A toy brand needs a preschool jet robot: one hand-worked toy that is a standing robot and, once the child has moved its parts, a jet that rolls on the floor. Its buyers are parents of children between 18 and 36 months. Nothing may be taken off to make the change, and small hands must manage it without help.

As a robot it shows a face, moves each arm on its own and holds the pose it is given. As a jet it shows a pilot and hides the face, has a fuselage that is white above and blue below, and clicks as it rolls. The brand wants no batteries. The toy will be dropped, sucked and wiped with a damp cloth.

The maker supplies the brand under contract and meets it every year to talk the price down. It is a general toy factory with a toolroom, moulding, spraying, pad printing, welding, sewing and assembly lines. Its suppliers offer castings, stampings, turned and headed metal, springs, rubber, motors, fabric and cartons.

| Target | Limit |
|---|---|
| Yearly number | 150,000 |
| Ex-works price aim | US$4.80 |
| Carton inside, toy packed as a jet | 240 × 190 × 105 mm |
| Mass | 320 g at most |
| Effort at the child's fingers, any movement | 10 N at most |
| Drop, 16 CFR 1500.52 | 910 mm |
| Pull on anything that can be gripped, along and across | 67 N |
| Twist | 0.34 N m |
| Loose pieces after these tests | none that fits the 31.7 mm small-parts cylinder |

---

**What the brief asks of the structure**

The carton sets the size, and the 67 N pull sets most sections. At the tip of a long nose or arm, that pull becomes a bending moment of more than 5 N m. The small-parts rule favours few gripped pieces, each caught behind a wall.

**One half turn makes the jet**

1. *The nose turns half a turn on the fuselage.* With a fixed nose and the wheels on the chest, the window would face the floor in jet form. With the wheels on the back, the window would face up but still show the robot's face. Turning the nose brings its window to the top and its wheel to the bottom.

2. *The colours part at one plane.* The nose is white in front and blue behind, and the fuselage is the other way round. Half a turn puts white with white. The colour is in the resin, so there is no spraying to pay for.

3. *The head stays with the body.* It has a face on one side and a cockpit on the other, and the nose turns round it. The face is still a plain blue shell: its eyes and mouth aren't in the model yet and must be pad printed. A separate two-faced drum would add a step for the child. A flat post, 10 × 3.6 mm, keys the head to the body through the nose's hollow neck.

4. *The arms are straight and lie in wing pockets.* Elbows would add hinges and small pieces. The arm measures 69 mm from shoulder to cuff, and its 22 mm forearm enters a pocket 24.9 mm wide. The hands must be in first: an extended fingertip reaches 82.4 mm from the shoulder, about 3 mm past the pocket floor.

5. *The feet turn a quarter turn*, toes to the tail. The jet is then 210 mm long, 170 mm over the wing tips and 91 mm high.

**A neck that survives being levered**

6. A central steel pin would take the place of the head's post, so the neck is a tube, 21 mm outside and 13.6 mm inside, moulded half on each nose shell. A sideways pull at the nose tip gives 67 N × 78 mm = 5.2 N m. The ring's section modulus is 750 mm³, so the stress is 7 MPa. Fore and aft, the two half rings bend separately, with 280 mm³ between them, which gives about 19 MPa; ABS yields near 40 MPa. A 29 mm collar sits under the body's 2.5 mm top plate and overlaps its bore by 3.8 mm.

7. *The pilot rises by himself.* A spring pushes him 5.7 mm out of the cockpit. An oval rib in the nose, with half axes of 17 and 22.8 mm, presses him back as the window turns away. The spring's rate is about 0.13 N/mm, so it pushes with 0.7 to 1.4 N.

**Shoulders**

8. Each arm has a 14 mm hollow journal in two bearings of the nose, 12.6 mm apart. A sideways pull on the fingertips, with the hand out, gives 67 N × 82 mm = 5.5 N m, or about 440 N at each bearing. The journal's section modulus is 199 mm³, so it sees 28 MPa. A 19.2 mm flange behind the stub's end wall keeps the arm in. Three 12 mm screws hold the nose shells together round the bearings.

**One spring for seven clicks**

9. The swivel, shoulders, hands and ankles all need a detent. The price aim decides this one: a single acetal leaf, 28 × 5 × 1.3 mm, serves all seven places from one mould. Steel leaves would add a bought stamping. On a 24 mm span the leaf's rate is 48 × 2,700 × 0.92 / 24³ = 8.6 N/mm. It bends 0.35 mm in a notch and 0.85 mm between notches, a strain of 1.2 %.

10. I estimate that it lets go at 7 N along the cam:

| Joint | Radius | Torque | At the fingers |
|---|---|---|---|
| Swivel | 14.5 mm | 0.10 N m | 2 N at the shoulders |
| Shoulder | 7.8 mm | 0.055 N m | 0.8 N at the cuff |
| Ankle | 10.5 mm | 0.074 N m | 2.5 N at the toe |

A 28 g arm, with its weight 40 mm out, needs 0.011 N m to stay up. The hand's notches have 20° flanks instead of 45°, so it slides more easily: 8.6 × 0.85 × tan 20° = 2.7 N before friction.

**Wheels and their axles**

11. *The main wheels share a 3 mm steel axle.* A pull at the outer face of a wheel acts 22 mm outside the support: 1.47 N m, or 560 MPa in the wire. It is therefore hardened 23MnB4, which yields at 640 MPa or more in bolt class 8.8. A moulded ABS stub held to 20 MPa would have to be 9 mm thick, more than the whole 8.4 mm hub.

12. The wheels are polypropylene, which bears a lasting press. Straight knurls, rolled in line, turn both hubs. The axle passes right through the wheels and has a 4.6 mm head at each end, sunk in the wheel's face: the left one is made with it, and the right one is its soft end, riveted over. At 67 N a head presses on 9.5 mm² of the hub with 7 MPa. A bead in the bore, snapped into a groove of the axle, would bear about 50 MPa on its 1.3 mm², more than polypropylene stands, and a loose wheel could choke a child. The right hub has ten teeth that flick an acetal reed, one click for every 7 mm rolled.

13. The nose wheel runs on a riveted steel pin. It stands 0.5 mm lower than the main wheels over a wheelbase of 87 mm, which tilts the jet by 0.3°.

**Small pieces that can't leave**

14. The hand, its knob and the gun are one moulding. The gun stands on a web 3 mm thick and 14.2 mm long, with round ends, and the hand's wall under it is 3 mm thick too. A 67 N pull upward on its front bead gives about 6 MPa in the web. A pull across acts on the exposed upper half of the gun. At the top, 8.3 mm above the web's root, it gives about 29 MPa in the web and 31 MPa in the wall. A 2 mm web and a 1.8 mm wall would see about 62 and 80 MPa, more than ABS stands, and a gun that broke off could choke a child. The twist from a pull on the front bead comes on top: 67 N × 5.8 mm = 0.39 N m, or about 11 MPa of shear, which brings the web to about 34 MPa. Its sharp root adds to that and needs a fillet before the gun is tested.

15. The nose cap has a flange that overlaps the nose shells by 1.2 mm. Each wing tip has a T-shaped tongue that overlaps its slot by 1.6 mm a side. Each cuff has two lugs in windows of the arm.

**Making**

- Moulded pieces not named below: ABS, injection moulded. Walls are mostly 1.8 to 2.5 mm, and the draft is generally 0.6° or more. The main shells part at the colour seam.
- Canopy: clear polycarbonate, with a hidden flange cemented inside the nose.
- Click springs, reed and ankle axles: moulded acetal, for flexing and sliding.
- Main wheels: injection-moulded polypropylene.
- Main axle: cut from wire, headed at one end and pointed at the other, knurled, hardened, softened again at the pointed tip and nickel plated against damp.
- Nose pin: a headed semi-tubular rivet in C10C, nickel plated.
- Pilot spring: coiled in stainless wire.
- Bought: nineteen 2.6 × 8 and three 2.6 × 12 tapping screws.
- There are no cables or hoses.

**Assembly and service**

1. Arms: lay the spring, hand and cuff in the lower half, cement the upper half on, then cement on the click wheel.
2. Feet: screw the disc to the upper half, and close it over the spring and axle with two screws.
3. Head: lay the post, spring and pilot in the face half, and cement the cockpit half on.
4. Nose: cement the canopy into the front shell. Lay in the springs, cap, head and arms. Rivet the wheel into the back shell and screw that on.
5. Body: screw the fin to the back shell. Lay in the swivel's spring, the wing tips and the feet, and screw the wing covers on. Lay in the nose, press in the reed and screw the belly on.
6. Press the axle through both wheels from the left and rivet its end over. Lay it in the belly, hook the cover in and screw it down.

The body, nose and feet open again with a screwdriver. The arms and head are cemented, so they are replaced whole.

**Check against the brief**

| Target | Verdict |
|---|---|
| 150,000 a year | Suits moulding; output to be tested |
| Price | Not costed. Served by the shared click spring, coloured resin and the absence of motors |
| Carton | Met: 210 × 170 × 91 mm in 240 × 190 × 105 mm |
| Mass | Not shown: 280 g, against 320 g, is an estimate; to be summed from the pieces' volumes and weighed |
| 10 N effort | Estimates are below it; to be tested with friction |
| 910 mm drop | To be tested |
| 67 N pull | To be tested both ways on every gripped piece. By the sums above, the neck, the journals, the axle and its heads have a margin; the gun's web and the wall under it have a small one when pulled across, which the twist and the web's sharp root may use up |
| 0.34 N m twist | To be tested |
| No loose small pieces | To be tested after the drop, pull and twist |
| Sucking and damp wiping | Open: water can enter at the joints, so the screws need a rustproof finish; resins, cement and nickel to be tested in saliva |

Weak spots:

- The shoulder has no stop of its own. An arm swung over backward ends on the roof of its pocket, whose strength must be worked out for 67 N at the cuff.
- There are 70 pieces, screws included, so assembly labour weighs on the price; it must be timed and costed before tooling.
- The wheels' hold depends on how well the axle's end is riveted, which is a step of its own, so their pull test comes first.

design.py (build123d, millimetres) builds the pieces and their assembly, and ends with product, the parts list, where each made piece names the folder of its shop programs. Its other words: bodies: what moves as one, the first standing still; joins: how the copies of a body hold; joints: a tree, each at 0 in the pose drawn; after: joints that move first; holds_by: the pair that keeps a setting, or hand, or load; lifted: off the floor for this move; stops: copies that meet at the end of a range; followers: pushed along until they touch; plucks: bent aside at the tip; springs: their two ends; order: each copy with the way it comes from, and how far; show: about six seconds of the product at work; set: formed after fitting; bends: pressed aside as the other moves; yearly: how many are made in a year; spec: the ratings, loads, sizes and flows of such a product; turn: leaves its place by turning; drives: what moves each axis. Part 1 of 3:

FILE: design.py
"""Transforming jet robot toy, standing as a robot. It faces -x, its left is -y, and the shells part at x = 0."""
import functools
import math

from build123d import *


FRONT, BACK, LEFT, RIGHT, UPPER, LOWER = -1, 1, -1, 1, 1, -1
FAR = 45  # past any wall of a shell

# Moulding: walls, ribs and fits
WALL, THIN_WALL, NOSE_WALL, THICK_WALL, RIB = 2.0, 1.8, 2.3, 2.5, 1.3
DRAFT, SHUT_OFF = 0.6, 3.2  # on walls; on edges where the mould closes steel on steel
PLAY, SLIDE_PLAY, SEAT_PLAY = 0.15, 0.25, 0.1
LEAD, SMALL_LEAD, WIDE_LEAD = 0.4, 0.3, 0.8  # lead-in chamfers; the wide one where a piece goes in unseen
DOWEL_D, DOWEL_BOSS_D, DOWEL_REACH = 3.0, 5.8, 3.5

# Tapping screws 2.6 x 8, and 2.6 x 12 in the nose, with their wells and their bosses
SCREW_D, SCREW_LENGTH, NOSE_SCREW_LENGTH, SCREW_HEAD_D, SCREW_HEAD_H = 2.6, 8, 12, 4.9, 2.1
CLEAR_D, PILOT_D, WELL_BORE, WELL_D, BOSS_D = 3.0, 2.1, 5.7, 8.5, 5.4
WELL_FLOOR, SOCKET_DEPTH, PILOT_GRIP = 1.7, 1.5, 6.9

# Click spring, the same at swivel, shoulders, hands and ankles
LEAF_LENGTH, LEAF_WIDTH, LEAF_T, LEAF_SPAN, LEAF_FORK = 28, 5, 1.3, 24, 1.0
BUMP_R, BUMP_H, PRELOAD, NOTCH = 0.5, 1.2, 0.35, 0.5
FLANK, HAND_FLANK = 45, 20

# Lower body: height, half width at the seam, depth of the belly
HULL = [(2, 3, 3), (4, 7, 6.8), (10, 12.3, 11.8), (20, 17.5, 17), (30, 21.7, 21.2), (40, 25.1, 24.4), (50, 27.8, 26.9), (60, 29.7, 28.9),
        (70, 31, 30.3), (80, 31.7, 31.1), (90, 31.9, 31.3), (100, 31.7, 31.3), (112, 30.8, 31.3), (126, 29.1, 31.1)]
CHEST_DEPTH = max(depth for _, _, depth in HULL)
CHEST_FULLNESS, CHEST_FROM, CHEST_TO = 2.9, 15, 95
BODY_TOP, CHEST_EDGE_R = 122, 1.2
KEEL_X, KEEL_Z, KEEL_HALF, KEEL_R = -20.6, (2.4, 38), 3.5, 3
VENT_Z, VENT_HALF, VENT_WIDTH, VENT_DEPTH = (40.5, 44, 47.5), 10.5, 1.8, 0.6
BODY_SCREWS = [(20.1, 111.2, 17), (11.9, 31.4, 12.5)]  # y, z, depth of the pilot hole
BODY_SCREW_X = 1.3
DECK_RIB_Y, DECK_TIE_Y, DECK_RIB_Z = (-9.2, 0, 9.2), 17.9, (110, 121)

# Main wheels, axle cover and clicker
AXLE_X, AXLE_Z, AXLE_D, AXLE_CHAMFER = -32, 71, 3, 0.3
PRESS = 0.02  # on the wire; the crests of its knurls bite 0.2 more, and are drawn plain
WHEEL_R, WHEEL_OUT, WHEEL_IN, WHEEL_EDGE_R, HUB_IN, HUB_R = 11.3, 32.6, 22, 1.8, 14.9, 4.2
WHEEL_DIMPLE_R, WHEEL_DIMPLE_DEPTH, SPOKES, HUB_LEAD = 4.9, 1.5, 4, 5
AXLE_HALF = WHEEL_OUT - WHEEL_DIMPLE_DEPTH  # up to its heads, which bear on the hubs
AXLE_HEAD_D, AXLE_HEAD_H = 4.6, 0.9  # sunk in the dimples of the wheels
TEETH, TOOTH_R, SPOKE_T = 10, 9, 1.2
ARCH_R, ARCH_IN = 12.7, 14.3
COVER_HALF, COVER_Z, COVER_T, COVER_CORNER, HUMP_R = 11, (54.7, 87), THICK_WALL, 1.5, 4
COVER_SCREW, SADDLE_Y = (-27, 0, 62.7), (5.5, 10.5)
HOOK_X, HOOK_HALF, HOOK_REACH, COVER_SWING, SWING_PLAY = (-26.8, -24.8), 6, 2.2, 30, 0.45
REED_Y, REED_WIDTH, REED_T, REED_BITE = 18.3, 3.5, 0.9, 0.7
REED_HEAD_X, REED_HEAD_WIDTH, REED_TAB, REED_ROOM, REED_PRESS = (3, 13), 9, 3, 4, 0.08
CHIMNEY_HALF = REED_WIDTH / 2 + 0.8

# Wings: span station, leading edge, end of the flat face
WING_STATIONS = [(6, 96.5, 56), (31, 96.5, 56), (38, 90.7, 56), (62.9, 63, 56), (63.7, 57.1, 49.5), (77, 44.4, 37)]
WING_T, WING_THINS, WING_BELLY_Z = 12.4, 0.088, 26  # half thickness on the centre line, its loss a millimetre of span, and where it swells
WING_END, TRAILING_Z, TRAILING_T, TRAILING_R = 75, 9.7, 5.1, 1.2
WING_ROOT = [(7.5, 5), (8.5, 12), (18, 31), (22, 41), (26, 55), (28, 72), (28.5, 100)]  # inside the belly
WING_LUG = ((0, -2.5), (-32.3, -29), (94.5, 97.3))
WING_SCREWS, WING_SCREW_X = [(47.2, 49.3), (67.2, 27.6), (24.9, 19.7)], -3.6
POCKET_Y, POCKET_Z, POCKET_ROOF, POCKET_CHAMFER = (37.6, 62.3), (55.7, 91.3), 12.5, 3
POCKET_CHEEK = [(-7.4, 55.8), (-7.4, 65), (-7.4, 74), (-6.5, 85), (-4, 91.2)]
POCKET_LIP_H, POCKET_LIP_Z = 0.4, 88
ROOF_RIB_Y, ROOF_RIB_Z, ROOF_RIB_R = (41.4, 44.6, 55.3, 58.5), (60, 86), 0.9
CUTOUT_HALF, CUTOUT_TOP = 12.8, 44.3
TIP_Y, TIP_Z, TIP_R, TIP_LENGTH = 79.3, 29.5, 5.9, 39.6
TIP_SLOT, TIP_SLOT_FLOOR, TIP_RIB_Z = 5, 3, 9
TONGUE_HALF, TONGUE_T, TONGUE_HEAD = 9, 2.2, (5.6, 1.4)

# Tail fin
FIN_EDGE = [(26, 57), (36, 42.5), (43, 31), (46.5, 21), (47.3, 8)]
FIN_FOOT, FIN_HEEL_X, FIN_CORNER, FIN_T, FIN_EDGE_R, FIN_WALL = 1.7, 7, 5, 7, 2.4, 1.6
TAILPLANE, TAILPLANE_HALF = [(33.6, 0), (37.8, 0), (37.8, 27), (33.6, 31.5)], 6.4
FIN_SCREWS, FIN_KEY = [(17, 30, 21), (20.7, 41, 11.5)], (13, 22)  # x, z, depth of the pilot hole

# Nose: radius and height
NOSE = [(30.2, 110), (29.7, 120), (28.7, 130), (27.2, 140), (25.05, 150), (22.35, 160), (19, 170), (15, 180), (10.7, 189), (8.6, 193)]
NOSE_BOTTOM, NOSE_TOP, HEIGHT = 122.3, 189, 200
CAP = [(10.7, NOSE_TOP + SEAT_PLAY), (8.6, 194), (5.7, 198.1), (0, HEIGHT)]
CAP_NECK_R, CAP_FLANGE_R, CAP_FLANGE_Z, CAP_BORE_R = 7.45, 8.8, (185.5, 186.8), 5.9
BUBBLE_X, BUBBLE_Z, BUBBLE_R, BUBBLE_HALF, BUBBLE_BLEND = -6.5, 144.6, 30, 18.6, 4
WINDOW = [(0, 172.3), (5, 172.2), (9.5, 171.3), (13.6, 168.7), (16.2, 164.2), (17.5, 158.5), (17.9, 151.1), (17.3, 144.1), (15.8, 139.3),
          (13.3, 137.3), (10.8, 138.4), (9.3, 142.4), (7.3, 147.6), (3.9, 150.3), (0, 151)]
WINDOW_X, WINDOW_LAP, WINDOW_LIP = -18, 1.0, 1.1
FLANGE_END = [(-21, 134), (-16.7, 144), (-13.5, 151), (-10.6, 158.5), (-9.3, 164), (-9.8, 169), (-10.5, 176)]
FORK_Z, FORK_HALF, FORK_X, FORK_EAR_R = (142.5, 174), 6.7, 32.7, 7.5
NOSE_AXLE_X, NOSE_AXLE_Z, NOSE_WHEEL_R, NOSE_WHEEL_WIDTH, NOSE_HUB = 32.6, 158.2, 11.2, 6.4, (7, 8)
PIN_HEAD_D, PIN_HEAD_H, PIN_SEAT = 4.0, 0.9, 5.6
PIN_ROLL, PIN_BORE, PIN_BORE_DEPTH = 0.5, 2.0, 0.6
RAMP_POINT, RAMP_LEAN = (20.0, 0, 156), 15.5  # the flat inside the nose, behind the wheel
NOSE_SCREWS = [(3.2, 0, 181, 13), (-2.3, -12.2, 130, 18), (-2.3, 12.2, 130, 18)]  # x, y, z, depth of the pilot hole

# Swivel and centre post
NECK_R, NECK_BORE_R, COLLAR_R, COLLAR_Z, SWIVEL = 10.5, 6.8, 14.5, (113.4, 119.2), 180
STOP_LUG, STOP_FROM, STOP_R, STOP_Z = 5, 9, COLLAR_R - 0.3, (110.8, 113)
POST_HALF, POST_T, POST_Z, POST_WAIST = 5, 3.6, (94, 138.5), 3.4
POST_RIB_Z, POST_RIB_HALF, WAIST_FLARE, POST_KEY_X = (97.5, 107), 9, 15, -3.6
POST_JOURNAL_Z, POST_THRUST_R, POST_THRUST_T = 123, 8.5, 1.5

# Head and pilot
HEAD = [(13.5, 135.5), (16, 141), (16.4, 152), (15.8, 161), (14.3, 166.5), (11, 170)]
HEAD_NECK_R, HEAD_NECK_Z, HEAD_DOWELS = 7.3, 126.5, [(-5, 163), (5, 163)]
PIVOT_R, PIVOT_TOP, PIVOT_RIB_Z, PIVOT_RIB_HALF = 2.5, 176, (174.3, 175.6), 5.5  # the crown's pin and its bearing in the nose
COCKPIT_X, BROW_NOTCH = 11.5, (2, 169.5)
PILOT_Z, PILOT_R, PILOT_WALL, PILOT_RISE = 151, 8.5, 1.6, 5.7
PILOT_FLANGE_R, PILOT_FLANGE_X, SLEEVE_R = 9.8, -8.4, 10.8
SPRING_D, SPRING_WIRE, SPRING_COILS, SPRING_FREE, SPRING_X = 8, 0.5, 10, 25, (-8, 6)
PILOT_CAM = (17, 22.8)  # half axes of the oval rib in the nose that presses the pilot in
PILOT_X = PILOT_CAM[0] - PILOT_R

# Shoulders
SHOULDER_Y, SHOULDER_Z, STUB_R, STUB_END = 50, 135, 12, 38.1
JOURNAL_R, JOURNAL_FLANGE_R, JOURNAL_FLANGE_T, STUB_RIB_Y = 7, 9.6, 3.2, (23.4, 25.2)
CLICK_R, CLICK_Y, CLICKS, CLICK_WIDTH, CLICK_KEY = 7.8, 19.5, 12, 5.6, 4.2
CLICK_SEAT = SHOULDER_Y - STUB_RIB_Y[0] + 2 * SLIDE_PLAY
JOURNAL_END = CLICK_SEAT + CLICK_WIDTH - 0.7
LEFT_ARM_DROP, RIGHT_ARM_DROP = 30, 60

# Arm, about its shoulder: the hand lies toward -x, the outer face toward -y
ARM_HALF, ARM_TOP, WRIST_X, ARM_EDGE_R = 11, 11.5, -61, 0.8
BARREL_R, BARREL_HALF, ARM_TAIL = 15, 11.6, [(25.2, 12), (21.5, -11.5)]
CONE_R, CONE_H, CONE_BLEND, DISH_R, DISH_DEPTH = (13, 9.1), 6.3, 1.5, 8.2, 3.3
INTAKE_HALF, INTAKE_STEPS = 9.5, [(18.2, 3.2), (18.9, 6.4), (19.6, 9.5)]
SLOT_X, SLOT_HALF, SLOT_RIM = (-57.1, -33.2), 3.6, (1.4, 0.5)
HOOD_X, HOOD_R, HOOD_Z, HOOD_BLEND, TROUGH_X, TROUGH_R = (-35, -16.8), 5.8, 11.7, 0.6, (-51, -37.5), 3.6
LUG_X, LUG_HALF, LUG_TOP, CUFF_TONGUE = (-58.8, -56.2), 2.2, 10.8, (4, 1.5)
CUFF_X, CUFF_R = -69, 1.2
RAIL_X, RAIL_Y, ARM_DOWEL_X, HAND_LEAF_X = (-60, -16.5), 6.2, (-6, 11.5), -40.5

# Hand, drawn in, with its knob and the ribbed gun that is moulded on it
HAND_HALF, HAND_TOP, HAND_BACK_X, HAND_TRAVEL = 7, 6.5, -17.7, 14.2
FINGER_CURVE, FINGER_LEAD, FINGER_HALF, PALM_X = [(-57.8, -7), (-64.1, -1.5), (-66.7, 7)], 1.5, 2.3, -57
KNOB_LENGTH, KNOB_HALF, KNOB_Y, KNOB_RIBS = SLOT_X[1] - SLOT_X[0] - HAND_TRAVEL, 3.3, -14.6, 4
FINGER_EDGE_R = 0.5
RUNNER_X, RUNNER_HALF, RUNNER_Z = (-46.5, -18.5), 8.9, (4.8, 6.3)
GUN_X, GUN_R, GUN_BEADS, BEAD_PITCH, GUN_SOLE = (-35.6, -20.5), 3.1, 4, 3.4, 10.5
GUN_STEM_R, GUN_RIB_X, GUN_PLAY = 2, -33, TROUGH_R - GUN_R
GUN_WEB_X, GUN_WEB_HALF, GUN_WALL = (-35.2, -21), 1.5, 3.0  # the last is the hand's wall under the web

# Foot, about its ankle
FOOT_Y, ANKLE_Z, FOOT_HALF, TOE_X, HEEL_R, FOOT_TOP, ANKLE = 47.2, 20, 12.4, -29.7, 23.8, 14, 90
TOE_TOP, INSTEP, TOE_SEAM, SEAM_STEP_X, FOOT_EDGE_R = -6.5, 33, -8.5, (-7.2, -6), 0.9
TREAD_PITCH, TREAD_DEPTH, TREAD_WALL, INSTEP_PLAIN = 3.4, 1.1, 2.4, 6.2
SOLE_TREADS, INSTEP_TREADS = (12, 1.65), (9, 2.1)  # count, radius
FOOT_SCREWS = [(-21.8, -12.2, PILOT_GRIP), (12, -1.7, 11.5)]
DISC_ALONG, DISC_R, DISC_H, DISC_HUB_H, DISC_BLADES, BLADE = 19, 9.3, 3.6, 7.4, 4, (5.4, 2.9, 1.6)
DISC_PEG_Y, DISC_PEG_D = 5.6, 2.4
ANKLE_R, ANKLE_BORE, ANKLE_HALF, ANKLE_FLAT, ANKLE_PAD = 4.5, 3.4, 16.6, 3.15, 5.5
CAM_R, CAM_Y, CAM_WIDTH, CAM_LAP = 10.5, -7.4, 3.4, 2.5

BASE = (Align.CENTER, Align.CENTER, Align.MIN)


def tan(degrees):
    return math.tan(math.radians(degrees))


def about(centre, half):
    return centre - half, centre + half


def grown(span, by):
    return span[0] - by, span[1] + by


def sided(span, side):
    return tuple(sorted(side * v for v in span))


def moved_in(points, by, closed=False):
    """The points of a curve, moved to its left."""
    ring = [points[-1], *points, points[0]] if closed else [points[0], *points, points[-1]]
    ways = [(Vector(p) - Vector(a)).normalized() if a != p else Vector() for a, p in zip(ring, ring[1:])]
    return [Vector(p) + Vector(0, 0, 1).cross(a + b).normalized() * by for p, a, b in zip(points, ways, ways[1:])]


def block(x, y, z, along="X", draft=DRAFT):
    """A box that narrows along one axis from the first value of that span to the second; a negative draft widens it."""
    spans, k = (x, y, z), "XYZ".index(along)
    start, end = spans[k][::1 if draft >= 0 else -1]
    grow = 2 * abs(end - start) * tan(max(-draft, 0))
    centre = [start if i == k else sum(span) / 2 for i, span in enumerate(spans)]
    units = [Vector(1, 0, 0), Vector(0, 1, 0), Vector(0, 0, 1)] * 2
    first, second = (spans * 2)[k + 1:k + 3]
    with BuildPart() as box:
        with BuildSketch(Plane(centre, x_dir=units[k + 1], z_dir=units[k] * math.copysign(1, end - start))):
            Rectangle(abs(first[1] - first[0]) + grow, abs(second[1] - second[0]) + grow)
        extrude(amount=abs(end - start), taper=abs(draft))
    return box.part


def rib(x, y, z, along="X"):
    """A rib, sized at its tip, that widens toward its root."""
    return block(x, y, z, along, -DRAFT)


def half_slab(side, z, y=(-99, 99), past=0):
    """One side of the seam between two heights, with their draft."""
    return block((-side * past, side * FAR), y, z)


def peg(plane, d, length, draft=DRAFT):
    """A round pin that stands on the plane, and widens by the draft."""
    with BuildPart(plane) as pin:
        if draft:
            Cone(d / 2, d / 2 + length * tan(draft), length, align=BASE)
        else:
            Cylinder(d / 2, length, align=BASE)
    return pin.part


def dowel(plane, d, length=FAR, draft=DRAFT, lead=LEAD):
    """A pin whose narrow end is chamfered."""
    with BuildPart() as pin:
        add(peg(plane, d, length, draft))
        chamfer(pin.edges().filter_by(GeomType.CIRCLE).sort_by(SortBy.RADIUS)[0], lead)
    return pin.part


def dowel_hole(plane, depth):
    """Countersunk; the plane lies on its mouth, looking in."""
    d = DOWEL_D + 2 * PLAY
    with BuildPart() as hole:
        add(peg(plane.offset(-1), d, depth + 1, -DRAFT))
        add(peg(plane.offset(-SEAT_PLAY), d + 2 * (LEAD + SEAT_PLAY), 2 * LEAD, -45))
    return hole.part


def drum_y(x, z, r, y):
    return peg(Plane((x, y[0], z), x_dir=(0, 0, -1), z_dir=(0, 1, 0)), 2 * r, y[1] - y[0], 0)


def drum_z(r, z):
    return peg(Plane((0, 0, z[0]), x_dir=(0, 1, 0), z_dir=(0, 0, 1)), 2 * r, z[1] - z[0], 0)


def facing(x, y, z, side):
    return Plane((x, y, z), x_dir=(0, 0, 1), z_dir=(side, 0, 0))


def turned(points, side):
    """A body of revolution about z through (radius, height) points, for the shell on that side."""
    with BuildPart() as spun:
        with BuildSketch(Plane((0, 0, 0), x_dir=(-side, 0, 0), z_dir=(0, side, 0))):
            with BuildLine():
                skin = Spline(*points)
                Polyline(skin @ 1, (0, (skin @ 1).Y), (0, (skin @ 0).Y), skin @ 0)
            make_face()
        revolve(axis=Axis.Z)
    return spun.part


# Screw seats: a plane under the head, facing the driver.
def beyond_floor(seat, depth=0):
    return Plane(seat.origin - seat.z_dir * (WELL_FLOOR + depth), x_dir=seat.x_dir, z_dir=-seat.z_dir)


def well(seat):
    return peg(seat.offset(-WELL_FLOOR - SOCKET_DEPTH), WELL_D, FAR)


def well_bore(seat, grow=0):
    return peg(seat.offset(-grow), WELL_BORE + 2 * grow, FAR)


def well_holes(seat):
    """Room for the head, the shank and the tip of the boss."""
    return [well_bore(seat), peg(seat.offset(-WELL_FLOOR - 1), CLEAR_D, WELL_FLOOR + 2, 0), peg(beyond_floor(seat), BOSS_D + 2 * PLAY, SOCKET_DEPTH + 0.1, 3)]


def boss(seat):
    return dowel(beyond_floor(seat), BOSS_D, lead=SMALL_LEAD)


def pilot_hole(seat, depth):
    """Drafted; it has its size half way along the thread."""
    with BuildPart() as hole:
        add(peg(beyond_floor(seat), PILOT_D + PILOT_GRIP * tan(DRAFT), depth, -DRAFT))
        add(peg(beyond_floor(seat, -0.2), PILOT_D + 1, 0.8, -35))
    return hole.part


BODY_SEATS = [(facing(BODY_SCREW_X, s * y, z, FRONT), depth) for y, z, depth in BODY_SCREWS for s in (LEFT, RIGHT)]
WING_SEATS = {s: [facing(WING_SCREW_X, s * y, z, FRONT) for y, z in WING_SCREWS] for s in (LEFT, RIGHT)}
NOSE_SEATS = [(facing(x, y, z, BACK), depth) for x, y, z, depth in NOSE_SCREWS]
FOOT_SEATS = [(Plane((x, 0, z), x_dir=(1, 0, 0), z_dir=(0, 0, -1)), depth) for x, z, depth in FOOT_SCREWS]
FIN_SEATS = [(facing(x, 0, z, FRONT), depth) for x, z, depth in FIN_SCREWS]
COVER_SEAT = facing(*COVER_SCREW, FRONT)
INSTEP_PLANE = Plane((TOE_X, 0, TOE_TOP), x_dir=(1, 0, tan(INSTEP)), z_dir=(-tan(INSTEP), 0, 1))
DISC_PLANE = INSTEP_PLANE.shift_origin(INSTEP_PLANE.origin + INSTEP_PLANE.x_dir * DISC_ALONG)
DISC_SEAT = Plane(DISC_PLANE.offset(-TREAD_WALL).origin, x_dir=DISC_PLANE.x_dir, z_dir=-DISC_PLANE.z_dir)

# Click springs: a plane on the back of the leaf, facing the cam. Each is set PRELOAD into the notch that it rests in.
LEAF_REACH = LEAF_T + BUMP_H - PRELOAD - NOTCH
SWIVEL_LEAF = Plane((COLLAR_R + LEAF_REACH, 0, sum(COLLAR_Z) / 2), x_dir=(0, 1, 0), z_dir=(-1, 0, 0))
SHOULDER_LEAVES = [Plane((0, s * CLICK_Y, SHOULDER_Z - CLICK_R - LEAF_REACH)) for s in (LEFT, RIGHT)]
HAND_MID = HAND_TOP - HAND_HALF * tan(DRAFT)
HAND_LEAF = Plane((HAND_LEAF_X, 0, -HAND_MID - LEAF_REACH))
ANKLE_LEAF = Plane((0, CAM_Y, -CAM_R - LEAF_REACH))


def leaf_seats(leaf, depth):
    """Two stepped ribs that carry the ends of a click spring and stand in its forks."""
    fork, end = LEAF_LENGTH / 2 - LEAF_FORK + SEAT_PLAY, LEAF_LENGTH / 2 + 0.6
    with BuildPart() as seats:
        for s in (-1, 1):
            add(rib(sided((LEAF_SPAN / 2, end), s), about(0, RIB / 2), (LEAF_T, -depth), "Z"))
        add(block(about(0, fork), about(0, RIB), (0, 2 * LEAF_T), "Z", 0), mode=Mode.SUBTRACT)
    return leaf.location * seats.part


def wedge(flank, tip):
    """Half the width that a flank of this angle has 1 mm up, and the height at which it would end sharp over a round tip."""
    return 1 / tan(flank), tip + BUMP_R / math.cos(math.radians(flank)) - BUMP_R


def click_notch(plane, length, flank=FLANK):
    """The groove that the bump of a click spring drops into. The plane lies on the cam, facing out of it."""
    spread, depth = wedge(flank, NOTCH)
    with BuildPart() as notch:
        with BuildSketch(Plane(plane.origin, x_dir=plane.x_dir, z_dir=-plane.y_dir)):
            Polygon((0, -depth), (spread * (depth + 0.3), 0.3), (-spread * (depth + 0.3), 0.3), align=None)
        extrude(amount=length / 2, both=True)
    return notch.part


def make_click_spring():
    spread, peak = wedge(FLANK, BUMP_H)
    with BuildPart() as leaf:
        with BuildSketch(Plane.XZ) as side:
            Rectangle(LEAF_LENGTH, LEAF_T, align=(Align.CENTER, Align.MIN))
            Polygon((spread * peak, LEAF_T), (0, LEAF_T + peak), (-spread * peak, LEAF_T), align=None)
            fillet(side.vertices().filter_by(lambda v: abs(v.X) < LEAF_SPAN / 4), BUMP_R)
        extrude(amount=LEAF_WIDTH / 2, both=True)
        with BuildSketch():
            with PolarLocations(LEAF_LENGTH / 2 - LEAF_FORK, 2):
                half = RIB / 2 + SEAT_PLAY
                Polygon((0, -half), (2 * LEAF_FORK, -half - LEAF_FORK), (2 * LEAF_FORK, half + LEAF_FORK), (0, half), align=None)
        extrude(amount=LEAF_T, mode=Mode.SUBTRACT)
    return leaf.part


# ---------------------------------------------------------------- lower body and wings

def hull_rows(inset):
    """Height, half width and belly depth at even steps, inset from the skin."""
    guide, rows = Edge.make_spline([Vector(depth, half, z) for z, half, depth in HULL]), []
    for k in range(25):
        point, way = guide.position_at(k / 24), guide.tangent_at(k / 24)
        lean = math.atan2(way.Y, way.Z)
        rows.append((point.Z + inset * math.sin(lean), point.Y - inset * math.cos(lean), point.X - inset * math.cos(lean)))
    return rows


def belly_section(z, half, depth, past):
    """Round at the tail, full and flat at the chest."""
    blend = min(max((z - CHEST_FROM) / (CHEST_TO - CHEST_FROM), 0), 1)
    power, points = 2 + (CHEST_FULLNESS - 2) * blend * blend * (3 - 2 * blend), []
    for k in range(15):
        c, s = math.cos(math.pi * k / 14), math.sin(math.pi * k / 14)
        reach = (abs(c) ** power + abs(s) ** power) ** (-1 / power)
        points.append(Vector(past - (depth + past) * s * reach, (half - depth * s * reach * tan(1)) * c * reach, z))
    step = (points[1] - points[0]).length
    skin = Edge.make_spline(points, [Vector(way, -tan(1), 0) * step for way in (-1, 1)], parameters=list(range(15)), scale=False)
    return Wire([skin, Edge.make_line(points[-1], points[0])])


@functools.cache
def hull(side, inset=0):
    """The lower body on one side of the seam, or the room inside it."""
    rows, past = hull_rows(inset), 0.5 if inset else 0
    if side == FRONT:
        solid = Solid.make_loft([belly_section(*row, past + 0.5) for row in rows])
    else:
        solid = turned([(half, z) for z, half, _ in rows], side)
    return solid & half_slab(side, (-FAR, BODY_TOP - inset * THICK_WALL / WALL), past=past)


@functools.cache
def aerofoil(side, inset=0):
    """The uncut left wing on one side of the seam."""
    past, tail = 0.5 if inset else 0, TRAILING_Z + inset
    with BuildPart() as wing:
        for y, lead, flat in WING_STATIONS:
            low, high, lead = TRAILING_T - inset * 0.85, WING_T - WING_THINS * y - inset, lead - 1.4 * inset
            with BuildSketch(Plane.XZ.offset(y)):
                with BuildLine():
                    edge = Line((-side, tail), (side * (low - TRAILING_R), tail + low * tan(SHUT_OFF)))
                    corner = Bezier(edge @ 1, (side * low, (edge @ 1).Y), (side * low, tail + TRAILING_R))
                    face = Bezier(corner @ 1, (side * high, WING_BELLY_Z), (side * high, flat))
                    front = Bezier(face @ 1, (side * high, flat + 0.62 * (lead - flat)), (side * high * 0.72, lead), (-side, lead))
                    Line(front @ 1, edge @ 0)
                make_face()
        loft(ruled=True)
        add(half_slab(side, (0, BODY_TOP), y=(inset - WING_END, FAR), past=past), mode=Mode.INTERSECT)
    return wing.part


def wing_root(inset):
    """What lies inboard of the root wall of a wing cover."""
    with BuildPart() as root:
        with BuildSketch(Plane.YZ.offset(-FAR / 3)):
            Polygon((FAR, WING_ROOT[0][1]), (FAR, WING_ROOT[-1][1]), *[(-y - inset, z) for y, z in WING_ROOT[::-1]], align=None)
        extrude(amount=FAR / 2, taper=DRAFT)
    return root.part


@functools.cache
def wing(side, inset=0):
    """The left wing on one side of the seam, without its pocket and the cut-out for the foot; or the room inside it."""
    with BuildPart() as panel:
        add(aerofoil(side, inset))
        add(rib((-side, side * FAR), about(-FOOT_Y, CUTOUT_HALF + inset), (0, CUTOUT_TOP + inset)), mode=Mode.SUBTRACT)
        span = (-POCKET_Y[1] - WALL / 2 - 1.5 * inset, inset - POCKET_Y[0]) if inset or side == FRONT else (-POCKET_Y[1] - WALL / 2, -POCKET_Y[0])
        add(rib((-side, side * FAR), span, (POCKET_Z[0] - inset, BODY_TOP)), mode=Mode.SUBTRACT)
        if side == FRONT:
            add(wing_root(inset), mode=Mode.SUBTRACT)
    return panel.part


def wing_notches(side, grow=0):
    """Seats in the rim for the flats of the ankle axle and the tongue of the tip."""
    return [block((side * (ANKLE_FLAT + SEAT_PLAY / 2 + grow), -side), about(-FOOT_Y, ANKLE_HALF + 0.4), about(ANKLE_Z, ANKLE_FLAT + SEAT_PLAY / 2 + grow), draft=-SHUT_OFF),
            block((-side, side * (TONGUE_T / 2 + SEAT_PLAY + grow)), about(-WING_END, 2 * WALL), about(TIP_Z, TONGUE_HALF + PLAY + grow), draft=3)]


def ankle_pads(side):
    """They lengthen the seats of the ankle axle."""
    return [rib((0, side * FAR), sorted(s * y - FOOT_Y for y in (CUTOUT_HALF + 1, ANKLE_HALF)), about(ANKLE_Z, ANKLE_PAD)) for s in (LEFT, RIGHT)]


def pocket_block(low, proud=0):
    """The outside of a pocket from that height up to its mouth."""
    with BuildPart() as box:
        add(block((0, POCKET_ROOF + WALL + proud), grown(sided(POCKET_Y, LEFT), WALL + SEAT_PLAY + proud), (low, POCKET_Z[1])))
        split(bisect_by=Plane((-0.1, 0, POCKET_Z[1]), z_dir=(tan(SHUT_OFF), 0, 1)), keep=Keep.BOTTOM)
        if not proud:
            chamfer(box.faces().sort_by(Axis.X)[-1].edges().sort_by(Axis.Z)[0], POCKET_CHAMFER)
        fillet(box.edges().filter_by(lambda e: e.center().X > 1), ARM_EDGE_R)
    return box.part


def pocket_box():
    """With a rounded lip round its mouth and four ribs on its roof."""
    with BuildPart() as box:
        add([pocket_block(POCKET_Z[0] - WALL), pocket_block(POCKET_LIP_Z, POCKET_LIP_H)])
        with Locations(*[(POCKET_ROOF + WALL - ROOF_RIB_R / 3, -y, sum(ROOF_RIB_Z) / 2) for y in ROOF_RIB_Y]):
            Cylinder(ROOF_RIB_R, ROOF_RIB_Z[1] - ROOF_RIB_Z[0])
    return box.part


def pocket_room(grow=0):
    floor, top = POCKET_Z[0] - grow, POCKET_Z[1] + WALL
    with BuildPart() as room:
        add(block((-1, POCKET_ROOF + grow), grown(sided(POCKET_Y, LEFT), grow + SEAT_PLAY), (floor - PLAY, top)))
        chamfer(room.faces().sort_by(Axis.X)[-1].edges().sort_by(Axis.Z)[0], POCKET_CHAMFER * 0.6)
    return room.part


def cheek():
    """The pocket's outer wall and its lip run on past the seam."""
    inner, outer = -POCKET_Y[1] - SEAT_PLAY, -POCKET_Y[1] - WALL - SEAT_PLAY
    with BuildPart() as lip:
        add(half_slab(FRONT, (POCKET_LIP_Z, POCKET_Z[1] + SEAT_PLAY), y=(outer - POCKET_LIP_H, inner - WALL / 2)))
        fillet(lip.edges().filter_by(lambda e: e.center().Y < outer and -FAR + 1 < e.center().X < -1), POCKET_LIP_H)
    with BuildPart() as wall:
        with BuildSketch(Plane.XZ.offset(POCKET_Y[1] - 1)):
            with BuildLine():
                edge = Spline(*POCKET_CHEEK)
                Polyline(edge @ 1, (0, POCKET_Z[1]), (0, POCKET_Z[0]), edge @ 0)
            make_face()
        extrude(amount=2 * WALL, dir=(0, -1, 0))
        add(half_slab(FRONT, (0, BODY_TOP), y=(outer, inner)) + lip.part, mode=Mode.INTERSECT)
    return wall.part


def cheek_way():
    return rib((1, -FAR), (-POCKET_Y[1] - WALL - 2 * SEAT_PLAY, -POCKET_Y[1]), (POCKET_Z[0] - SEAT_PLAY, BODY_TOP))


def both_wings(shapes):
    return [*shapes, *[shape.mirror(Plane.XZ) for shape in shapes]]


def swivel_bore(grow=0):
    return drum_z(NECK_R + PLAY + grow, (BODY_TOP - 2 * WALL, BODY_TOP + 1))


def post_ribs(side):
    """Two slotted ribs with funnels, which key the centre post; the lower one stands in its waist."""
    with BuildPart() as ribs:
        for z, half in zip(POST_RIB_Z, (POST_WAIST, POST_HALF)):
            add(rib((side * SEAT_PLAY, side * FAR), about(0, POST_RIB_HALF), about(z, RIB / 2)))
            add(post_slot(side, half, about(z, WALL)), mode=Mode.SUBTRACT)
            add(block((0, side * (WIDE_LEAD + 2 * SEAT_PLAY)), about(0, half + WIDE_LEAD + 2 * SEAT_PLAY), about(z, WALL), draft=45), mode=Mode.SUBTRACT)
    return ribs.part


def deck_ribs(side, start, tie_start):
    """They hold the top of the body down when the nose is levered."""
    return ([rib((side * start, side * FAR), about(y, RIB / 2), DECK_RIB_Z) for y in DECK_RIB_Y]
            + [rib((side * tie_start, side * FAR), about(s * DECK_TIE_Y, RIB / 2), (BODY_SCREWS[0][1], DECK_RIB_Z[1])) for s in (LEFT, RIGHT)])


def post_slot(side, half, z, grow=0):
    """Only the slots in front have a notch for the post's key, so that the face can't look backward."""
    with BuildPart() as slot:
        add(block((-side, side * (POST_T / 2 + SEAT_PLAY + grow)), about(0, half + SEAT_PLAY + grow), z, draft=0))
        if side == FRONT:
            add(block((0, POST_KEY_X - SLIDE_PLAY - grow), about(0, RIB / 2 + LEAD + grow), z, draft=0))
    return slot.part


def reed_seat():
    """Two slotted ribs that grip the reed's head; the belly's chimney closes over it and keeps it in."""
    start, floor, half = REED_HEAD_X[0] + SEAT_PLAY, REED_HEAD_X[1], (REED_T - REED_PRESS) / 2
    with BuildPart() as seat:
        for s in (LEFT, RIGHT):
            add(rib((start, FAR), about(REED_Y + s * (CHIMNEY_HALF + RIB / 2), RIB / 2), about(AXLE_Z, REED_ROOM)))
        with BuildSketch(Plane((0, REED_Y, AXLE_Z), x_dir=(1, 0, 0), z_dir=(0, -1, 0))):
            Polygon((floor, 0), (floor, half), (start + WIDE_LEAD, half), (0, half + WIDE_LEAD + start), (0, 0), align=None)
            mirror(about=Plane.XZ)
        extrude(amount=REED_HEAD_WIDTH, both=True, mode=Mode.SUBTRACT)
    return seat.part


def fin_key():
    """A ridge on the back that stands in the hollow of the fin."""
    return block((0, FAR), about(0, FIN_T / 2 - FIN_WALL), FIN_KEY) & hull(BACK, -THIN_WALL)


def fin_sockets(grow=0):
    return [peg(beyond_floor(seat, -grow), BOSS_D + 2 * (PLAY + grow), 4 * WALL) for seat, _ in FIN_SEATS]


def make_back_shell():
    """The white back of the lower body, with the tops of both wings and their pockets."""
    with BuildPart() as fittings:
        add([boss(seat) for seat, _ in BODY_SEATS])
        for seat, _ in BODY_SEATS:
            _, y, z = seat.origin
            add(rib((BODY_SCREW_X + 3 * WALL, FAR), sorted((y, math.copysign(FAR, y))), about(z, RIB / 2)))
        add(post_ribs(BACK))
        add(deck_ribs(BACK, SWIVEL_LEAF.origin.X + THIN_WALL, BODY_SCREW_X + WELL_FLOOR + THIN_WALL))
        add(leaf_seats(SWIVEL_LEAF, FAR / 2))
        for s in (LEFT, RIGHT):
            add(rib((SWIVEL_LEAF.origin.X + SEAT_PLAY, FAR), sided((LEAF_LENGTH / 2 - 1, FAR), s), about(SWIVEL_LEAF.origin.Z, RIB / 2 + 0.05)))
        add(reed_seat())
        add([peg(beyond_floor(seat, -WELL_FLOOR), WELL_D + 0.4, FAR / 2) for seat, _ in FIN_SEATS])
        add(hull(BACK, WALL / 2), mode=Mode.INTERSECT)
    with BuildPart() as wing_bosses:
        add([boss(seat) for seat in WING_SEATS[LEFT]])
        y, z = WING_SCREWS[0]
        add(rib((0, FAR), about(-y, BOSS_D / 2 - 0.5), (CUTOUT_TOP + 1, z)))
        add(ankle_pads(BACK))
        add(aerofoil(BACK, THIN_WALL / 2) + block((-FAR, 0), (-WING_END, 0), (0, BODY_TOP)), mode=Mode.INTERSECT)
    with BuildPart() as shell:
        add(hull(BACK))
        add(fin_key())
        add(both_wings([wing(BACK), pocket_box()]))
        add(hull(BACK, WALL), mode=Mode.SUBTRACT)
        add(both_wings([wing(BACK, THIN_WALL), pocket_room()]), mode=Mode.SUBTRACT)
        add([fittings.part, *both_wings([wing_bosses.part, cheek()])])
        add([swivel_bore(), *both_wings(wing_notches(BACK))], mode=Mode.SUBTRACT)
        add([pilot_hole(seat, depth) for seat, depth in BODY_SEATS], mode=Mode.SUBTRACT)
        add([pilot_hole(seat, PILOT_GRIP) for s in (LEFT, RIGHT) for seat in WING_SEATS[s]], mode=Mode.SUBTRACT)
        add([*fin_sockets(), *[peg(seat.offset(-WALL), CLEAR_D, 2 * WALL, 0) for seat, _ in FIN_SEATS]], mode=Mode.SUBTRACT)
    return shell.part


def keel(inset=0):
    with BuildPart() as blade:
        add(block((0.5 if inset else 0, KEEL_X + inset), about(0, KEEL_HALF + 0.3 - inset), (KEEL_Z[0] + inset, KEEL_Z[1]), draft=1))
        fillet(blade.edges().filter_by(lambda e: e.center().X < -1 and e.center().Z < KEEL_Z[1] - 1), KEEL_R - inset)
    return blade.part


def wheel_arches(grow=0):
    """The hollows that the main wheels run in."""
    return [drum_y(AXLE_X, AXLE_Z, ARCH_R + grow, sided((1, FAR), s)) & rib((AXLE_X + ARCH_R + 2 * WALL, -FAR), sided((ARCH_IN + PLAY - grow, FAR), s), (0, BODY_TOP))
            for s in (LEFT, RIGHT)]


def cover_patch(grow, swing=0, draft=0):
    """The outline of the axle cover, drawn through the belly."""
    with BuildPart() as patch:
        with BuildSketch(facing(AXLE_X + ARCH_R, 0, (sum(COVER_Z) - swing) / 2, FRONT)):
            RectangleRounded(COVER_Z[1] - COVER_Z[0] + swing + 2 * grow, 2 * (COVER_HALF + grow), COVER_CORNER + grow)
        extrude(amount=FAR / 2, taper=draft)
    return patch.part


def cover_recess(grow=0):
    with BuildPart() as recess:
        add(cover_patch(PLAY + grow, SWING_PLAY))
        add(hull(FRONT, COVER_T + grow), mode=Mode.SUBTRACT)
        add(peg(COVER_SEAT.offset(-WELL_FLOOR - grow), WELL_D + 2 * (PLAY + SWING_PLAY + grow), 4 * WALL))
    return recess.part


def hook_way():
    return block((-FAR / 1.5, HOOK_X[1]), about(0, HOOK_HALF + 2 * PLAY), (COVER_Z[1] - 2.8 * WALL, COVER_Z[1] + SEAT_PLAY))


def belly_room(wall):
    with BuildPart() as room:
        add(hull(FRONT, wall))
        add(keel(wall))
        add([*wheel_arches(wall - 0.2), cover_recess(wall - 0.3)], mode=Mode.SUBTRACT)
    return room.part


def wing_lug(grow=0):
    x, y, z = WING_LUG
    return block((grow, x[1] - grow), grown(y, 10 * grow), grown(z, grow), draft=2)


def reed_way():
    """The bore of the chimney, with a funnel for the reed's tip."""
    mouth = REED_HEAD_X[0]
    return (block((mouth, AXLE_X + TOOTH_R), about(REED_Y, CHIMNEY_HALF), about(AXLE_Z, REED_ROOM))
            + block((mouth, mouth - WIDE_LEAD), about(REED_Y, CHIMNEY_HALF + LEAD + SEAT_PLAY), about(AXLE_Z, REED_ROOM + LEAD + SEAT_PLAY), draft=45))


def make_belly_shell():
    """The blue front of the lower body: keel, wheel arches, the seat of the axle cover and the reed's chimney."""
    with BuildPart() as fittings:
        add([well(seat) for seat, _ in BODY_SEATS])
        add(post_ribs(FRONT))
        add(deck_ribs(FRONT, COLLAR_R + 0.8, SEAT_PLAY))
        for s in (LEFT, RIGHT):  # the stops of the swivel
            add(rib((-STOP_LUG, -FAR), sided((STOP_FROM, BODY_SCREWS[0][0]), s), STOP_Z))
        add(hull(FRONT, WALL / 2) + block((0, FAR), about(0, FAR), (0, BODY_TOP)), mode=Mode.INTERSECT)
    with BuildPart() as chimney:
        add(rib((REED_HEAD_X[0] - SEAT_PLAY, AXLE_X), about(REED_Y, CHIMNEY_HALF + RIB), about(AXLE_Z, REED_ROOM + RIB)))
        add(wheel_arches(WALL / 2), mode=Mode.SUBTRACT)
    with BuildPart() as vents:
        with BuildSketch(Plane.YZ):
            with Locations(*[(0, z) for z in VENT_Z]):
                SlotOverall(2 * VENT_HALF, VENT_WIDTH)
        extrude(amount=-FAR)
        add(hull(FRONT, VENT_DEPTH), mode=Mode.SUBTRACT)
    with BuildPart() as shell:
        add(hull(FRONT))
        fillet(shell.faces().sort_by(Axis.Z)[-1].edges().sort_by(SortBy.LENGTH)[-1], CHEST_EDGE_R)
        add(keel())
        add([*wheel_arches(), cover_recess(), vents.part], mode=Mode.SUBTRACT)
        add(belly_room(WALL), mode=Mode.SUBTRACT)
        add(both_wings([aerofoil(FRONT, -PLAY) + wing_lug(PLAY)]), mode=Mode.SUBTRACT)
        add([fittings.part, chimney.part, peg(beyond_floor(COVER_SEAT, 1), BOSS_D + 0.4, SCREW_LENGTH - WALL, -DRAFT)])
        for s in (LEFT, RIGHT):  # saddles under the axle
            add(block((COVER_SCREW[0] + 0.7, AXLE_X + AXLE_D / 2 + PLAY), sided(SADDLE_Y, s), about(AXLE_Z, AXLE_D / 2)))
        add([hole for seat, _ in BODY_SEATS for hole in well_holes(seat)], mode=Mode.SUBTRACT)
        add([swivel_bore(), reed_way(), hook_way(), pilot_hole(COVER_SEAT, SCREW_LENGTH)], mode=Mode.SUBTRACT)
    return shell.part


def make_left_wing_cover():
    with BuildPart() as wells:
        add([well(seat) for seat in WING_SEATS[LEFT]])
        y, z = WING_SCREWS[0]
        add(rib((WING_SCREW_X + WELL_FLOOR + SOCKET_DEPTH, -FAR), about(-y, WELL_BORE / 2), (z, POCKET_Z[0])))
        add(ankle_pads(FRONT))
        add(wing(FRONT, THIN_WALL / 2) & half_slab(FRONT, (0, BODY_TOP)), mode=Mode.INTERSECT)
    with BuildPart() as cover:
        add([wing(FRONT), wing_lug()])
        add([wing(FRONT, THIN_WALL), cheek_way()], mode=Mode.SUBTRACT)
        add(wells.part)
        add(wing_notches(FRONT), mode=Mode.SUBTRACT)
        add([hole for seat in WING_SEATS[LEFT] for hole in well_holes(seat)], mode=Mode.SUBTRACT)
    return cover.part


def make_right_wing_cover():
    with BuildPart() as cover:
        add(make_left_wing_cover().mirror(Plane.XZ))
    return cover.part


def tip_slot(grow=0):
    with BuildPart() as slot:
        with BuildSketch(facing(-TIP_R - 1, 0, 0, BACK)):
            SlotOverall(TIP_LENGTH - 2 * (TIP_R - TIP_SLOT / 2) + 2 * grow, TIP_SLOT + 2 * grow)
        extrude(amount=TIP_R + 1 + TIP_SLOT_FLOOR + grow, taper=1)
    return slot.part


def make_wing_tip():
    """A capsule about z, cored from the front; its tongue points to +y."""
    flat, inside = TIP_Y - WING_END - SEAT_PLAY, TIP_Y - WING_END + THIN_WALL + SEAT_PLAY
    with BuildPart() as tip:
        with BuildSketch(Plane.YZ):
            SlotOverall(TIP_LENGTH, 2 * TIP_R, rotation=90)
            split(bisect_by=Plane.YZ)
        revolve(axis=Axis.Z)
        add(block((0, FAR), (-FAR, flat), about(0, FAR)) + block((0, -FAR), (-FAR, flat), about(0, FAR)), mode=Mode.INTERSECT)
        add(tip_slot(), mode=Mode.SUBTRACT)
        for s in (-1, 1):
            add(rib((1 - TIP_R, TIP_SLOT_FLOOR + 1), about(0, TIP_SLOT / 2), about(s * TIP_RIB_Z, RIB / 2)))
        with BuildSketch(Plane.XY):
            with Locations((0, flat - 1)):
                Rectangle(TONGUE_T, inside - flat + 1, align=(Align.CENTER, Align.MIN))
            with Locations((0, inside)):
                Rectangle(*TONGUE_HEAD, align=(Align.CENTER, Align.MIN))
        extrude(amount=TONGUE_HALF, both=True)
    return tip.part


def fin_blade(inset=0):
    with BuildPart() as blade:
        with BuildSketch(Plane.XZ):
            with BuildLine():
                edge = Spline(*moved_in(FIN_EDGE, -inset))
                end, foot = edge @ 1, FIN_FOOT + inset
                corner = Bezier(end, (end.X, foot), (end.X - FIN_CORNER, foot))
                Polyline(corner @ 1, (0, foot - (end.X * tan(DRAFT) if inset else 0)), (0, (edge @ 0).Y), edge @ 0)
            make_face()
        extrude(amount=FIN_T / 2, both=True)
    return blade.part


def fin_hollow(grow=0):
    """Three pockets, cored from the root beside the screws."""
    ends = [0, *[end for _, z, _ in FIN_SCREWS for end in about(z, BOSS_D / 2 - grow)], FIN_EDGE[0][1] - 8]
    with BuildPart() as hollow:
        for z in zip(ends[::2], ends[1::2]):
            add(block((0, 2 * FAR), about(0, FIN_T / 2 - FIN_WALL + SEAT_PLAY + grow), z))
        add(fin_blade(WALL - grow), mode=Mode.INTERSECT)
    return hollow.part


def make_tail_fin():
    with BuildPart() as fin:
        add(fin_blade())
        fillet(fin.edges().filter_by(lambda e: abs(e.center().Y) > 1 and e.center().X > 1 and e.center().Z < FIN_EDGE[0][1] - 1), FIN_EDGE_R)
        for s in (LEFT, RIGHT):
            with BuildSketch(Plane((0, 0, 0), x_dir=(s * -1, 0, 0), z_dir=(0, s, 0))):
                Polygon(*[(-s * x, z) for x, z in TAILPLANE[::-s]], align=None)
            extrude(amount=TAILPLANE_HALF, taper=1.5)
        add(hull(BACK, -SEAT_PLAY), mode=Mode.SUBTRACT)
        split(bisect_by=Plane.YZ.offset(FIN_HEEL_X))
        add([dowel(beyond_floor(seat), BOSS_D, 3 * WALL, lead=SMALL_LEAD) for seat, _ in FIN_SEATS])
        add([fin_hollow(), *[pilot_hole(seat, depth) for seat, depth in FIN_SEATS]], mode=Mode.SUBTRACT)
    return fin.part


def axle_way(grow=0):
    """The channel for the axle in its cover."""
    with BuildPart() as way:
        add(drum_y(AXLE_X, AXLE_Z, AXLE_D / 2 + PLAY + grow, about(0, COVER_HALF + 1)))
        add(block((AXLE_X, AXLE_X + 3 * WALL), about(0, COVER_HALF + 1), about(AXLE_Z, AXLE_D / 2 + PLAY + grow), draft=-6))
    return way.part


def make_axle_cover():
    """Hooked under the belly at its top, swung down over the axle and screwed."""
    outline, heel = cover_patch(SEAT_PLAY, draft=DRAFT), COVER_Z[1] - WALL
    with BuildPart() as cover:
        add(hull(FRONT))
        add(drum_y(AXLE_X, AXLE_Z, HUMP_R, about(0, 2 * COVER_HALF)))
        add(rib((AXLE_X, AXLE_X + 2 * WALL), about(0, 2 * COVER_HALF), about(AXLE_Z, HUMP_R)))
        add(outline, mode=Mode.INTERSECT)
        add(hull(FRONT, COVER_T - SEAT_PLAY), mode=Mode.SUBTRACT)
        add(peg(COVER_SEAT.offset(-WELL_FLOOR), WELL_D, 3 * WALL) & hull(FRONT, VENT_DEPTH))
        add(block((HOOK_X[0] - 1.5 * WALL, HOOK_X[0]), about(0, HOOK_HALF), (heel, BODY_TOP)) & outline)
        add(block(HOOK_X, about(0, HOOK_HALF - SEAT_PLAY), (heel + SEAT_PLAY, COVER_Z[1] + HOOK_REACH)))
        add([axle_way(), *well_holes(COVER_SEAT)[:2]], mode=Mode.SUBTRACT)
    return cover.part


def make_clicker_reed():
    """A flat tongue whose head is pressed into two ribs of the back shell, with a tab that stands between them"""
    tip = AXLE_X + TOOTH_R - REED_BITE
    with BuildPart() as reed:
        with BuildSketch(Plane.XY.offset(-REED_T / 2)) as flat:
            with Locations((sum(REED_HEAD_X) / 2, 0)):
                Rectangle(REED_HEAD_X[1] - REED_HEAD_X[0], REED_HEAD_WIDTH)
            with Locations((tip, 0)):
                Rectangle(REED_HEAD_X[1] - tip, REED_WIDTH, align=(Align.MIN, Align.CENTER))
            fillet(flat.vertices().filter_by(lambda v: abs(v.Y) < REED_WIDTH / 2 + 0.1), 0.7)
            with Locations((REED_HEAD_X[1], 0)):
                Rectangle(2 * REED_TAB, 2 * (CHIMNEY_HALF - SEAT_PLAY))
            chamfer(flat.vertices().group_by(Axis.X)[-1], WIDE_LEAD)
        extrude(amount=REED_T)
    return reed.part

def wheel_tyre():
    """A main wheel about z, hollow from the inside. The knurl turns its hub, and a head of the axle keeps it on."""
    floor, lean, bore = AXLE_HALF - WALL, (WHEEL_OUT - WHEEL_IN) * tan(1), (AXLE_D - PRESS) / 2
    with BuildPart() as wheel:
        with BuildSketch(Plane.XZ) as section:
            Polygon((bore, AXLE_HALF), (bore, HUB_IN + HUB_LEAD), (AXLE_D / 2 + 0.3, HUB_IN), (HUB_R - 0.2, HUB_IN),
                    (HUB_R, floor), (WHEEL_DIMPLE_R + 1, floor), (WHEEL_DIMPLE_R + 2, WHEEL_OUT - WALL), (WHEEL_R - THIN_WALL - lean, WHEEL_OUT - WALL),
                    (WHEEL_R - THIN_WALL, WHEEL_IN), (WHEEL_R, WHEEL_IN), (WHEEL_R - lean, WHEEL_OUT), (WHEEL_DIMPLE_R + 0.2, WHEEL_OUT),
                    (WHEEL_DIMPLE_R, AXLE_HALF), align=None)
            fillet(section.vertices().group_by(Axis.Y)[-1].sort_by(Axis.X)[-1], WHEEL_EDGE_R)
        revolve(axis=Axis.Z)
    return wheel.part


def spoke(tip):
    return rib((HUB_R - 1, WHEEL_R - 1), about(0, SPOKE_T / 2), (tip, WHEEL_OUT - WALL + 0.3), "Z")


def make_plain_wheel():
    with BuildPart() as wheel:
        add(wheel_tyre())
        with PolarLocations(0, SPOKES):
            add(spoke(WHEEL_IN + 2 * WALL))
    return wheel.part


def make_toothed_wheel():
    """Its spokes run on along the hub as teeth that flick the reed."""
    with BuildPart() as tooth:
        add(spoke(HUB_IN))
        add(rib((TOOTH_R, WHEEL_R), about(0, WALL), (WHEEL_IN + 1, HUB_IN - 1), "Z"), mode=Mode.SUBTRACT)
    with BuildPart() as wheel:
        add(wheel_tyre())
        with PolarLocations(0, TEETH):
            add(tooth.part)
    return wheel.part


def make_main_axle():
    """Headed on the left, and drawn with its soft right end riveted over."""
    with BuildPart() as axle:
        Cylinder(AXLE_D / 2, 2 * AXLE_HALF)
        with Locations(*[(0, 0, s * (AXLE_HALF + AXLE_HEAD_H / 2)) for s in (LEFT, RIGHT)]):
            Cylinder(AXLE_HEAD_D / 2, AXLE_HEAD_H)
        chamfer(axle.edges().filter_by(GeomType.CIRCLE).filter_by(lambda e: abs(e.center().Z) > AXLE_HALF + 0.1), AXLE_CHAMFER)
    return axle.part


# ---------------------------------------------------------------- nose

@functools.cache
def nose_form(side, inset=0):
    """The ogive on one side of the seam, with the bubble of canopy and chin in front; or the room inside it."""
    floor = min(inset, WALL)
    with BuildPart() as form:
        add(turned(moved_in(NOSE, inset), side))
        if side == FRONT:
            with BuildSketch(Plane.XY.offset(BUBBLE_Z)):
                with BuildLine():
                    turns = [math.pi * k / 16 for k in range(17)]
                    oval = Spline(*[(BUBBLE_X + (BUBBLE_R - inset) * math.sin(t), (BUBBLE_HALF - inset) * math.cos(t)) for t in turns], tangents=[(1, 0), (-1, 0)])
                    Line(oval @ 1, oval @ 0)
                make_face()
            revolve(axis=Axis((BUBBLE_X, 0, BUBBLE_Z), (0, 1, 0)))
            if not inset:
                fillet([e for e in form.edges() if e.bounding_box().max.X < BUBBLE_X and e.length > BUBBLE_R], BUBBLE_BLEND)
        add(half_slab(side, (NOSE_BOTTOM + floor, NOSE_TOP - floor), past=0.5 if inset else 0), mode=Mode.INTERSECT)
    return form.part


def window(grow):
    """The outline of the canopy, drawn through the nose with its draft."""
    ring = [(-y, z) for y, z in WINDOW[1:-1]][::-1] + WINDOW
    with BuildPart() as prism:
        for x in (-FAR, -3):
            with BuildSketch(Plane.YZ.offset(x)):
                with BuildLine():
                    Spline(*moved_in(ring, grow + (x - WINDOW_X) * tan(DRAFT), closed=True), periodic=True)
                make_face()
        loft(ruled=True)
    return prism.part


def stub_form(side, inset=0):
    return drum_y(0, SHOULDER_Z, STUB_R - inset, about(0, FAR)) & half_slab(side, (0, HEIGHT), about(0, STUB_END - inset * THICK_WALL / WALL), 0.5 if inset else 0)


def nose_room(side, grow=0):
    """All that is hollow in a nose shell: cabin, stubs, neck, collar and the seat of the cap."""
    with BuildPart() as room:
        add(nose_form(side, NOSE_WALL - grow))
        if side == BACK:
            split(bisect_by=Plane(RAMP_POINT, z_dir=(1, 0, tan(RAMP_LEAN))).offset(grow), keep=Keep.BOTTOM)
        add(stub_form(side, WALL - grow))
        add(drum_z(COLLAR_R - THICK_WALL + grow, COLLAR_Z) & half_slab(side, grown(COLLAR_Z, grow - THIN_WALL), past=0.5))
        add(drum_z(NECK_BORE_R + grow, (COLLAR_Z[0] - 0.5, NOSE_BOTTOM + 2 * WALL)))
        add(drum_z(CAP_NECK_R + PLAY + grow, (NOSE_TOP - 2 * WALL, NOSE_TOP + 0.5)))
        add(journal_bore(UPPER, grow))
    return room.part


def journal_bore(way, grow=0):
    """The outer bearing lies high and the inner one low, so that the click spring finds little play to take up."""
    return drum_y(0, SHOULDER_Z + way * SEAT_PLAY, JOURNAL_R + PLAY + grow, about(0, STUB_END + 0.5))


def shoulder_leaf_seats(side):
    """Slotted ribs that take one end of each shoulder's click spring."""
    with BuildPart() as seats:
        for leaf in SHOULDER_LEAVES:
            _, y, z = leaf.origin
            add(rib((side * LEAF_SPAN / 2, side * FAR), about(y, RIB / 2), (NOSE_BOTTOM + 1, z + LEAF_T + RIB)))
            add(block((0, side * (LEAF_LENGTH / 2 - LEAF_FORK + SEAT_PLAY)), about(y, RIB), (z, z + LEAF_T + PLAY), draft=0), mode=Mode.SUBTRACT)
            with BuildSketch(Plane.XZ.offset(-y)):  # lead-in
                ramp = [(LEAF_SPAN / 2 - WALL, z - WALL), (LEAF_SPAN / 2 + 0.2, z - WALL), (LEAF_SPAN / 2 + 0.2, z), (LEAF_SPAN / 2, z)]
                Polygon(*[(side * x, height) for x, height in ramp[::side]], align=None)
            extrude(amount=RIB / 2 - 0.05, both=True)
        add(nose_form(side, WINDOW_LIP), mode=Mode.INTERSECT)
    return seats.part


def nose_shell(side, skin):
    """What both nose shells have: the stubs with their two bearings, the bearing of the head's crown, and the neck with its notched collar
    and half of the stop lug, which stays inside the track of the click spring."""
    with BuildPart() as bearings:
        for s in (LEFT, RIGHT):
            add(rib((0, side * FAR), sided(STUB_RIB_Y, s), (0, HEIGHT)))
        add(rib((0, side * FAR), about(0, PIVOT_RIB_HALF), PIVOT_RIB_Z))
        add(nose_form(side, WINDOW_LIP) + stub_form(side, WALL / 2), mode=Mode.INTERSECT)
        add([journal_bore(LOWER), drum_z(PIVOT_R + PLAY, grown(PIVOT_RIB_Z, 1))], mode=Mode.SUBTRACT)
    with BuildPart() as shell:
        add([*skin, stub_form(side)])
        add(drum_z(NECK_R, (COLLAR_Z[0] + 1, NOSE_BOTTOM + 1)) & half_slab(side, (0, HEIGHT)))
        add(drum_z(COLLAR_R, grown(COLLAR_Z, 1)) & half_slab(side, COLLAR_Z))
        add(block((0, side * STOP_LUG), (-FAR, -STOP_FROM), (STOP_Z[0], COLLAR_Z[0] + 1)) & drum_z(STOP_R, (0, HEIGHT)))
        add(nose_room(side), mode=Mode.SUBTRACT)
        add([bearings.part, shoulder_leaf_seats(side)])
        add(click_notch(Plane((side * COLLAR_R, 0, sum(COLLAR_Z) / 2), x_dir=(0, 1, 0), z_dir=(side, 0, 0)), 2 * LEAF_WIDTH), mode=Mode.SUBTRACT)
    return shell.part


def screw_ties(side, start):
    """Ribs from the two low screws down to the floor of the nose."""
    return [rib((start, side * FAR), about(y, RIB / 2), (NOSE_BOTTOM + 1, z)) for _, y, z, _ in NOSE_SCREWS[1:]]


def gate_relief(grow=0):
    """Room over the canopy's flange for the scar of its gate."""
    top = WINDOW[0][1]
    return rib((-FAR / 2, -WALL), about(0, NOSE_WALL + grow), (top - WALL, top + THIN_WALL + grow)) & nose_form(FRONT, WINDOW_LIP + SEAT_PLAY / 2 - grow)


def make_nose_front():
    with BuildPart() as fittings:
        add([boss(seat) for seat, _ in NOSE_SEATS])
        add(screw_ties(FRONT, NOSE_SCREWS[1][0] - 2 * WALL))
        add(nose_form(FRONT, WINDOW_LIP) + block((0, FAR), about(0, FAR), (0, HEIGHT)), mode=Mode.INTERSECT)
    with BuildPart() as shell:
        add(nose_shell(FRONT, [nose_form(FRONT)]))
        add(window(WINDOW_LAP + SEAT_PLAY) & nose_form(FRONT, WINDOW_LIP), mode=Mode.SUBTRACT)
        add(gate_relief(), mode=Mode.SUBTRACT)
        add(window(0), mode=Mode.SUBTRACT)
        add(fittings.part)
        add([pilot_hole(seat, depth) for seat, depth in NOSE_SEATS], mode=Mode.SUBTRACT)
    return shell.part


def fork():
    middle, length = sum(FORK_Z) / 2, FORK_Z[1] - FORK_Z[0]
    root = FORK_X - 2.5 * FORK_EAR_R
    with BuildPart() as cheeks:
        with BuildSketch(facing(root, 0, middle, BACK)):
            SlotOverall(length, 2 * FORK_HALF)
        extrude(amount=FAR / 1.5, taper=DRAFT)
        with BuildSketch(Plane.XZ) as side:
            with Locations((0, middle)):
                RectangleRounded(2 * FORK_X, length + 0.4, 1.5)
            with Locations((NOSE_AXLE_X, NOSE_AXLE_Z)):
                Circle(FORK_EAR_R)
        extrude(amount=FAR, both=True, mode=Mode.INTERSECT)
        with BuildSketch(facing(FAR, 0, middle, FRONT)):
            SlotOverall(length - 2 * WALL - 0.4, 2 * (FORK_HALF - WALL - 0.2))
        extrude(amount=FAR, taper=DRAFT, mode=Mode.SUBTRACT)
    return cheeks.part
